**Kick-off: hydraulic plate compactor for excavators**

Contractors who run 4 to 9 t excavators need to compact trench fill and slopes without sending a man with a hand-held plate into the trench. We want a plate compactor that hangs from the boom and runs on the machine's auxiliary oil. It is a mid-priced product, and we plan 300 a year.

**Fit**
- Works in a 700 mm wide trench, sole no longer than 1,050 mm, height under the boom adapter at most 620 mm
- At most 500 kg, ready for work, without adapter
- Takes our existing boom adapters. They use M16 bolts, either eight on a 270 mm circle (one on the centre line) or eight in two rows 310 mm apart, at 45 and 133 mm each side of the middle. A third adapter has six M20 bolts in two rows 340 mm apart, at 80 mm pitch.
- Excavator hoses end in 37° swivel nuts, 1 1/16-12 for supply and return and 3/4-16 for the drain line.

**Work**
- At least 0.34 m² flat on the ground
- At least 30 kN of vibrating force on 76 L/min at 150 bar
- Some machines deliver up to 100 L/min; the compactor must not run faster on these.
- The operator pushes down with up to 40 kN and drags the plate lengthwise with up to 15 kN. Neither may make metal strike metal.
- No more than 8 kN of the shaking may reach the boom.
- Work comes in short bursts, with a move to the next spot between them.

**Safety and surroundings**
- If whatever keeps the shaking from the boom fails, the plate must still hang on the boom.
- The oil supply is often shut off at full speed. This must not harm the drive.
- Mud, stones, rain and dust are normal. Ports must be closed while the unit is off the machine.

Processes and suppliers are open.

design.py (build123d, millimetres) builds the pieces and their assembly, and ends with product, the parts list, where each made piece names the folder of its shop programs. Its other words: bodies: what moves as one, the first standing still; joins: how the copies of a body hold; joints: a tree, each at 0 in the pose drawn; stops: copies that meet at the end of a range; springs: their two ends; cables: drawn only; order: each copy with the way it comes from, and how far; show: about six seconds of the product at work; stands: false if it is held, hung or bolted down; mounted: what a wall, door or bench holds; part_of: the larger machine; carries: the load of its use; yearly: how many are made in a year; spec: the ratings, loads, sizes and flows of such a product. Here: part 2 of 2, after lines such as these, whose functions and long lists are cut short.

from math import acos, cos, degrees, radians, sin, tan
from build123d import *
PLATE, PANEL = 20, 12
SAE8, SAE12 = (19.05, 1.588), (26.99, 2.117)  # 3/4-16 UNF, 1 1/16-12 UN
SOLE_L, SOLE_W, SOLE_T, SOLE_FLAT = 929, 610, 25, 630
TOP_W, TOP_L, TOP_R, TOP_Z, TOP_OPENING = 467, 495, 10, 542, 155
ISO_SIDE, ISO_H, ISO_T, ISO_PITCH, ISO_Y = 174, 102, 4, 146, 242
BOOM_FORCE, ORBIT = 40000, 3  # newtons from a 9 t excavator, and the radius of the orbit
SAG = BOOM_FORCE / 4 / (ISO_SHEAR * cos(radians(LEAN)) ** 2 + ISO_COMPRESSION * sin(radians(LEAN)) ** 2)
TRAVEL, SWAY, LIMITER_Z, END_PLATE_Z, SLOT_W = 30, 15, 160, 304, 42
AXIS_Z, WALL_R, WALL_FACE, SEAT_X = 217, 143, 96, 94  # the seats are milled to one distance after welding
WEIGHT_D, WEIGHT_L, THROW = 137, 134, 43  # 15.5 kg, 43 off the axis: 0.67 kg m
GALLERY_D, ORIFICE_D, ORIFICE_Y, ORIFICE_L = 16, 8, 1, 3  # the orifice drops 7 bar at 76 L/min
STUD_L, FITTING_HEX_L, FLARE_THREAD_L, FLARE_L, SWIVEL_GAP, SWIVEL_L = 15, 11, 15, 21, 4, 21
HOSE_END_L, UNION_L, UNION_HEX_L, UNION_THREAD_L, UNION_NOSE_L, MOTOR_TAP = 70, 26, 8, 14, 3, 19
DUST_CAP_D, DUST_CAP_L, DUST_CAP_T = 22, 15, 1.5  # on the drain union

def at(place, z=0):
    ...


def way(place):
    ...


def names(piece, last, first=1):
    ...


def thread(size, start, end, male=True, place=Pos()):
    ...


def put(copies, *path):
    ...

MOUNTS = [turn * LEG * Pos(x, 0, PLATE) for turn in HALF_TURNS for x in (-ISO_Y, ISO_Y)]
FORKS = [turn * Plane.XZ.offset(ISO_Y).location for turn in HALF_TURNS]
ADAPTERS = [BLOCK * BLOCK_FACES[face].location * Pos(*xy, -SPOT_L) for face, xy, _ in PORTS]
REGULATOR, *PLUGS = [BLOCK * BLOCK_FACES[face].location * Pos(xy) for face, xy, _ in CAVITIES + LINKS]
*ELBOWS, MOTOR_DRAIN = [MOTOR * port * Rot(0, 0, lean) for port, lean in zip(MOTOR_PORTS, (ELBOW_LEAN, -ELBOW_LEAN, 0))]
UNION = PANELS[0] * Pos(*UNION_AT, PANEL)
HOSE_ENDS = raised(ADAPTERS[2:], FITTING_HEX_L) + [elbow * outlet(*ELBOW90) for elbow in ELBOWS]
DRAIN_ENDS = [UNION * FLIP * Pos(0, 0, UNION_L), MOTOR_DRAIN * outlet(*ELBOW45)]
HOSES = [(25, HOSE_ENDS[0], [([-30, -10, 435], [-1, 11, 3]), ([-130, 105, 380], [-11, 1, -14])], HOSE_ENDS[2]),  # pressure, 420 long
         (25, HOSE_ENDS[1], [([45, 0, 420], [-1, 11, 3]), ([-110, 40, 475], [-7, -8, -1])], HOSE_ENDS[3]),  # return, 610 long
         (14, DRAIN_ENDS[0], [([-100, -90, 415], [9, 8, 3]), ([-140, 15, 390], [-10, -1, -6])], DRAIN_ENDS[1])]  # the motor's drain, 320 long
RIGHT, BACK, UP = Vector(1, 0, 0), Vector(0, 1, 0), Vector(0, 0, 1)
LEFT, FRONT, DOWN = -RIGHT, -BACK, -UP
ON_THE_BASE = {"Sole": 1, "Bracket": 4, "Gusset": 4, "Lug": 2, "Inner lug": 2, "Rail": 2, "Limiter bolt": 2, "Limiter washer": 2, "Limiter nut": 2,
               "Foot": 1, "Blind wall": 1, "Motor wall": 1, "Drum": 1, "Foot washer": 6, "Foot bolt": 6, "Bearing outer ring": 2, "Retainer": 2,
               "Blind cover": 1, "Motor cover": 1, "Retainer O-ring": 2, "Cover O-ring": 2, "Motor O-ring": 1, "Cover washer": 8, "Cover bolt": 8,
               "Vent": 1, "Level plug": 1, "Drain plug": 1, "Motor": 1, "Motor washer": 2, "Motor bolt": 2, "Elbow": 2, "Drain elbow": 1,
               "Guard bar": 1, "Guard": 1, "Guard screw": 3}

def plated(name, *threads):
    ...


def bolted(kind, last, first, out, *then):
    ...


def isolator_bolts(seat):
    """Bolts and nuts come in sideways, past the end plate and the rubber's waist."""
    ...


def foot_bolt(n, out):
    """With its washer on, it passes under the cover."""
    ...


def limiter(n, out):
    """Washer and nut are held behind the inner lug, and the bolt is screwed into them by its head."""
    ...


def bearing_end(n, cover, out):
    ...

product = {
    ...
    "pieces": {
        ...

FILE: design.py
        "Drain cap": {"bought": "threaded dust cap for JIC 3/4-16", "material": "HDPE", "finish": "light grey plastic", "threads": [thread(SAE8, -DUST_CAP_L, 0, False)]},
        "Union nut": plated("bulkhead lock nut 3/4-16", thread(SAE8, 0, UNION_HEX_L, False)),
        "Drain hose end": plated("crimped JIC swivel 3/4-16 for high-flex one-wire hose DN6, least bend radius 45", thread(SAE8, SWIVEL_GAP, FLARE_L, False)),
    },

    "bodies": {
        "frame": ["Top plate-1"],
        "base": [copy for piece, count in ON_THE_BASE.items() for copy in names(piece, count)] + names("Isolator plate", 8, 5)
        + [copy for piece in ("washer", "bolt", "nut") for copy in names(f"Isolator {piece}", 32, 17)] + names("Hose end", 4, 3) + ["Drain hose end-2"],
        "rotor": ["Rotor-1", "Motor shaft-1", *names("Bearing inner ring", 2)],
    },
    "joins": [  # MAG welds: full penetration from walls to foot, fillets elsewhere, oil-tight all round the drum, and on the guard bar only inside and at its ends, clear of the guard; the beads are left out
        *[[copy, "Sole-1", "weld"] for copy in names("Bracket", 4) + names("Gusset", 4) + names("Lug", 2) + names("Inner lug", 2) + names("Rail", 2) + ["Guard bar-1"]],
        *[[*pair, "weld"] for pair in zip(names("Gusset", 4), names("Bracket", 4))],
        *[[copy, side, "weld"] for side in names("Side plate", 2) for copy in ("Top plate-1", "End plate-1", "End plate-2", "Shelf-1", "Window panel-1", "Rear panel-1")],
        ["Window panel-1", "Top plate-1", "weld"], ["Rear panel-1", "Top plate-1", "weld"], ["Window panel-1", "Shelf-1", "weld"],
        *[[wall, copy, "weld"] for wall in ("Blind wall-1", "Motor wall-1") for copy in ("Drum-1", "Foot-1")],
        *[[*pair, "press"] for pair in zip(names("Bearing outer ring", 2), names("Retainer", 2))],
    ],
    "joints": [  # the base has no slide: it floats on rubber, and can also sway 15 lengthwise and 3 across, and rock
        {"name": "tamp", "type": "slide", "on": "frame", "moves": "base", "at": [0, 0, LIMITER_Z], "axis": UP, "range": [-TRAVEL, TRAVEL]},
        {"name": "rotor", "type": "hinge", "on": "base", "moves": "rotor", "at": [0, 0, AXIS_Z], "axis": RIGHT},
    ],
    "stops": [{"joint": "tamp", "at": end, "between": [f"Limiter bolt-{n}", f"End plate-{n}"]} for end in (-TRAVEL, TRAVEL) for n in (1, 2)],
    # The rubber is bonded to both plates and works mostly in shear: in all 1760 N/mm upright and 1400 lengthwise
    "springs": [{"copy": copy, "from": ["frame", at(mount, ISO_T)], "to": ["base", at(mount, ISO_H - ISO_T)]} for copy, mount in zip(names("Isolator rubber", 4), MOUNTS)],
    "cables": [{"d": d, "finish": "black rubber",  # oil hoses, bought with their ends crimped on
                "through": [["frame", at(start, HOSE_END_L), way(start)], *[["frame", *point] for point in loop], ["base", at(end, HOSE_END_L), -way(end)]]}
               for d, start, loop, end in HOSES],
    "order": [  # the three weldments are machined and painted before anything is bolted to them; the housing is stress relieved first
        {"put": ["Sole-1"]}, *[put(names(piece, 2), UP * 30) for piece in ("Rail", "Inner lug", "Lug")], put(["Guard bar-1"], UP * 30),
        put(names("Bracket", 4), UP * 30), put(names("Gusset", 2), RIGHT * 70), put(names("Gusset", 4, 3), LEFT * 70),
        {"group": "exciter", "steps": [  # built, filled, spun and leak tested on the bench
            {"group": "housing", "steps": [{"put": ["Drum-1"]}, put(["Blind wall-1"], RIGHT * 30), put(["Motor wall-1"], LEFT * 30), put(["Foot-1"], DOWN * 30)]},
            {"put": ["@housing"]}, put(["Rotor-1"], UP * THROW, LEFT * 270), *bearing_end(1, "Blind cover-1", RIGHT), *bearing_end(2, "Motor cover-1", LEFT),
            put(["Drain plug-1", "Level plug-1"], LEFT * 70), put(["Vent-1"], UP * 20),
            put(["Motor O-ring-1"], LEFT * 30), put(["Motor-1", "Motor shaft-1"], LEFT * 220), *bolted("Motor", 2, 1, LEFT * 190),
            *[put([copy], way(place) * 20, LEFT * 100) for copy, place in zip(names("Elbow", 2) + ["Drain elbow-1"], ELBOWS + [MOTOR_DRAIN])]]},
        put(["@exciter"], UP * 220), *[step for n, out in enumerate([LEFT] * 3 + [RIGHT] * 3, 1) for step in foot_bolt(n, out)],
        {"group": "sprung frame", "steps": [
            {"group": "frame", "steps": [
                {"put": ["Top plate-1"]}, put(names("Side plate", 2), DOWN * 30), put(["Window panel-1"], FRONT * 140), put(["Rear panel-1"], BACK * 140),
                put(["Shelf-1"], FRONT * 170), put(["End plate-1"], FRONT * 100), put(["End plate-2"], BACK * 100)]},
            {"put": ["@frame"]},
            *[put([f"Isolator plate-{n}", f"Isolator rubber-{n}", f"Isolator plate-{n + 4}"], way(mount) * 100) for n, mount in enumerate(MOUNTS, 1)],
            *[step for seat in range(4) for step in isolator_bolts(seat)]]},
        put(["@sprung frame"], UP * 320),
        *[step for seat in range(4, 8) for step in isolator_bolts(seat)],
        *[step for n, fork in enumerate(FORKS, 1) for step in limiter(n, way(fork))],
        {"group": "valve", "steps": [
            {"put": ["Valve block-1"]},
            *[put([copy], way(place) * 20) for copy, place in zip(names("Gallery plug", 3) + names("Adapter", 4), PLUGS + ADAPTERS)],
            put(["Regulator-1"], RIGHT * 60), put(names("Hose end", 2), BACK * 30)]},
        put(["@valve"], UP * 2, LEFT * 15, FRONT * 230), *bolted("Block", 3, 1, DOWN * 35, FRONT * 140),
        put(["Drain union-1"], way(UNION) * 50),
        *[put([copy], way(UNION) * -45, Vector(0, 90, -70), LEFT * 180) for copy in ("Union nut-1", "Drain hose end-1")],
        *[put([copy], way(place) * 25, LEFT * 100 + UP * 50) for copy, place in zip(names("Hose end", 4, 3) + ["Drain hose end-2"], HOSE_ENDS[2:] + DRAIN_ENDS[1:])],
        put(names("Port cap", 2), FRONT * 40), put(["Drain cap-1"], way(UNION) * 50),
        put(["Guard-1"], LEFT * 120), put(names("Guard screw", 3), LEFT * 50),
    ],

    "show": [
        {"move": {"tamp": SAG + ORBIT}, "seconds": 0.8},
        *[{"move": {"rotor": 180 * n, "tamp": SAG + ORBIT * (-1) ** n}, "seconds": 0.17, "steady": True} for n in range(1, 27)],
        {"move": {"tamp": 0}, "seconds": 0.8}],
    "carries": [{"on": ["Sole-1"], "newtons": BOOM_FORCE, "way": UP}],  # the ground's answer to the boom
    "spec": {
        "size": [SOLE_W, SOLE_L, TOP_Z + PLATE], "grams": 437000, "mates": [["Top plate-1", "PCD 270"]],
        # Torque and pressure at the relief setting, with the orifice's 7 bar on top in the block; the rotor's pull goes round with it
        "loads": [{"on": "Rotor-1", "newtons": 35000, "way": DOWN}, {"joint": "rotor", "newton_metres": 80}, {"in": "Valve block-1", "bar": 177}],
        # In work the caps are off, and the excavator's hoses are on P, T and the drain union
        "flows": [{"of": "hydraulic oil", "bar": 150, "in": at(ADAPTERS[0], FITTING_HEX_L), "out": at(ADAPTERS[1], FITTING_HEX_L), "bore": ORIFICE_D}],
    },
    "stands": False, "mounted": ["Top plate-1"], "part_of": "excavator",
}
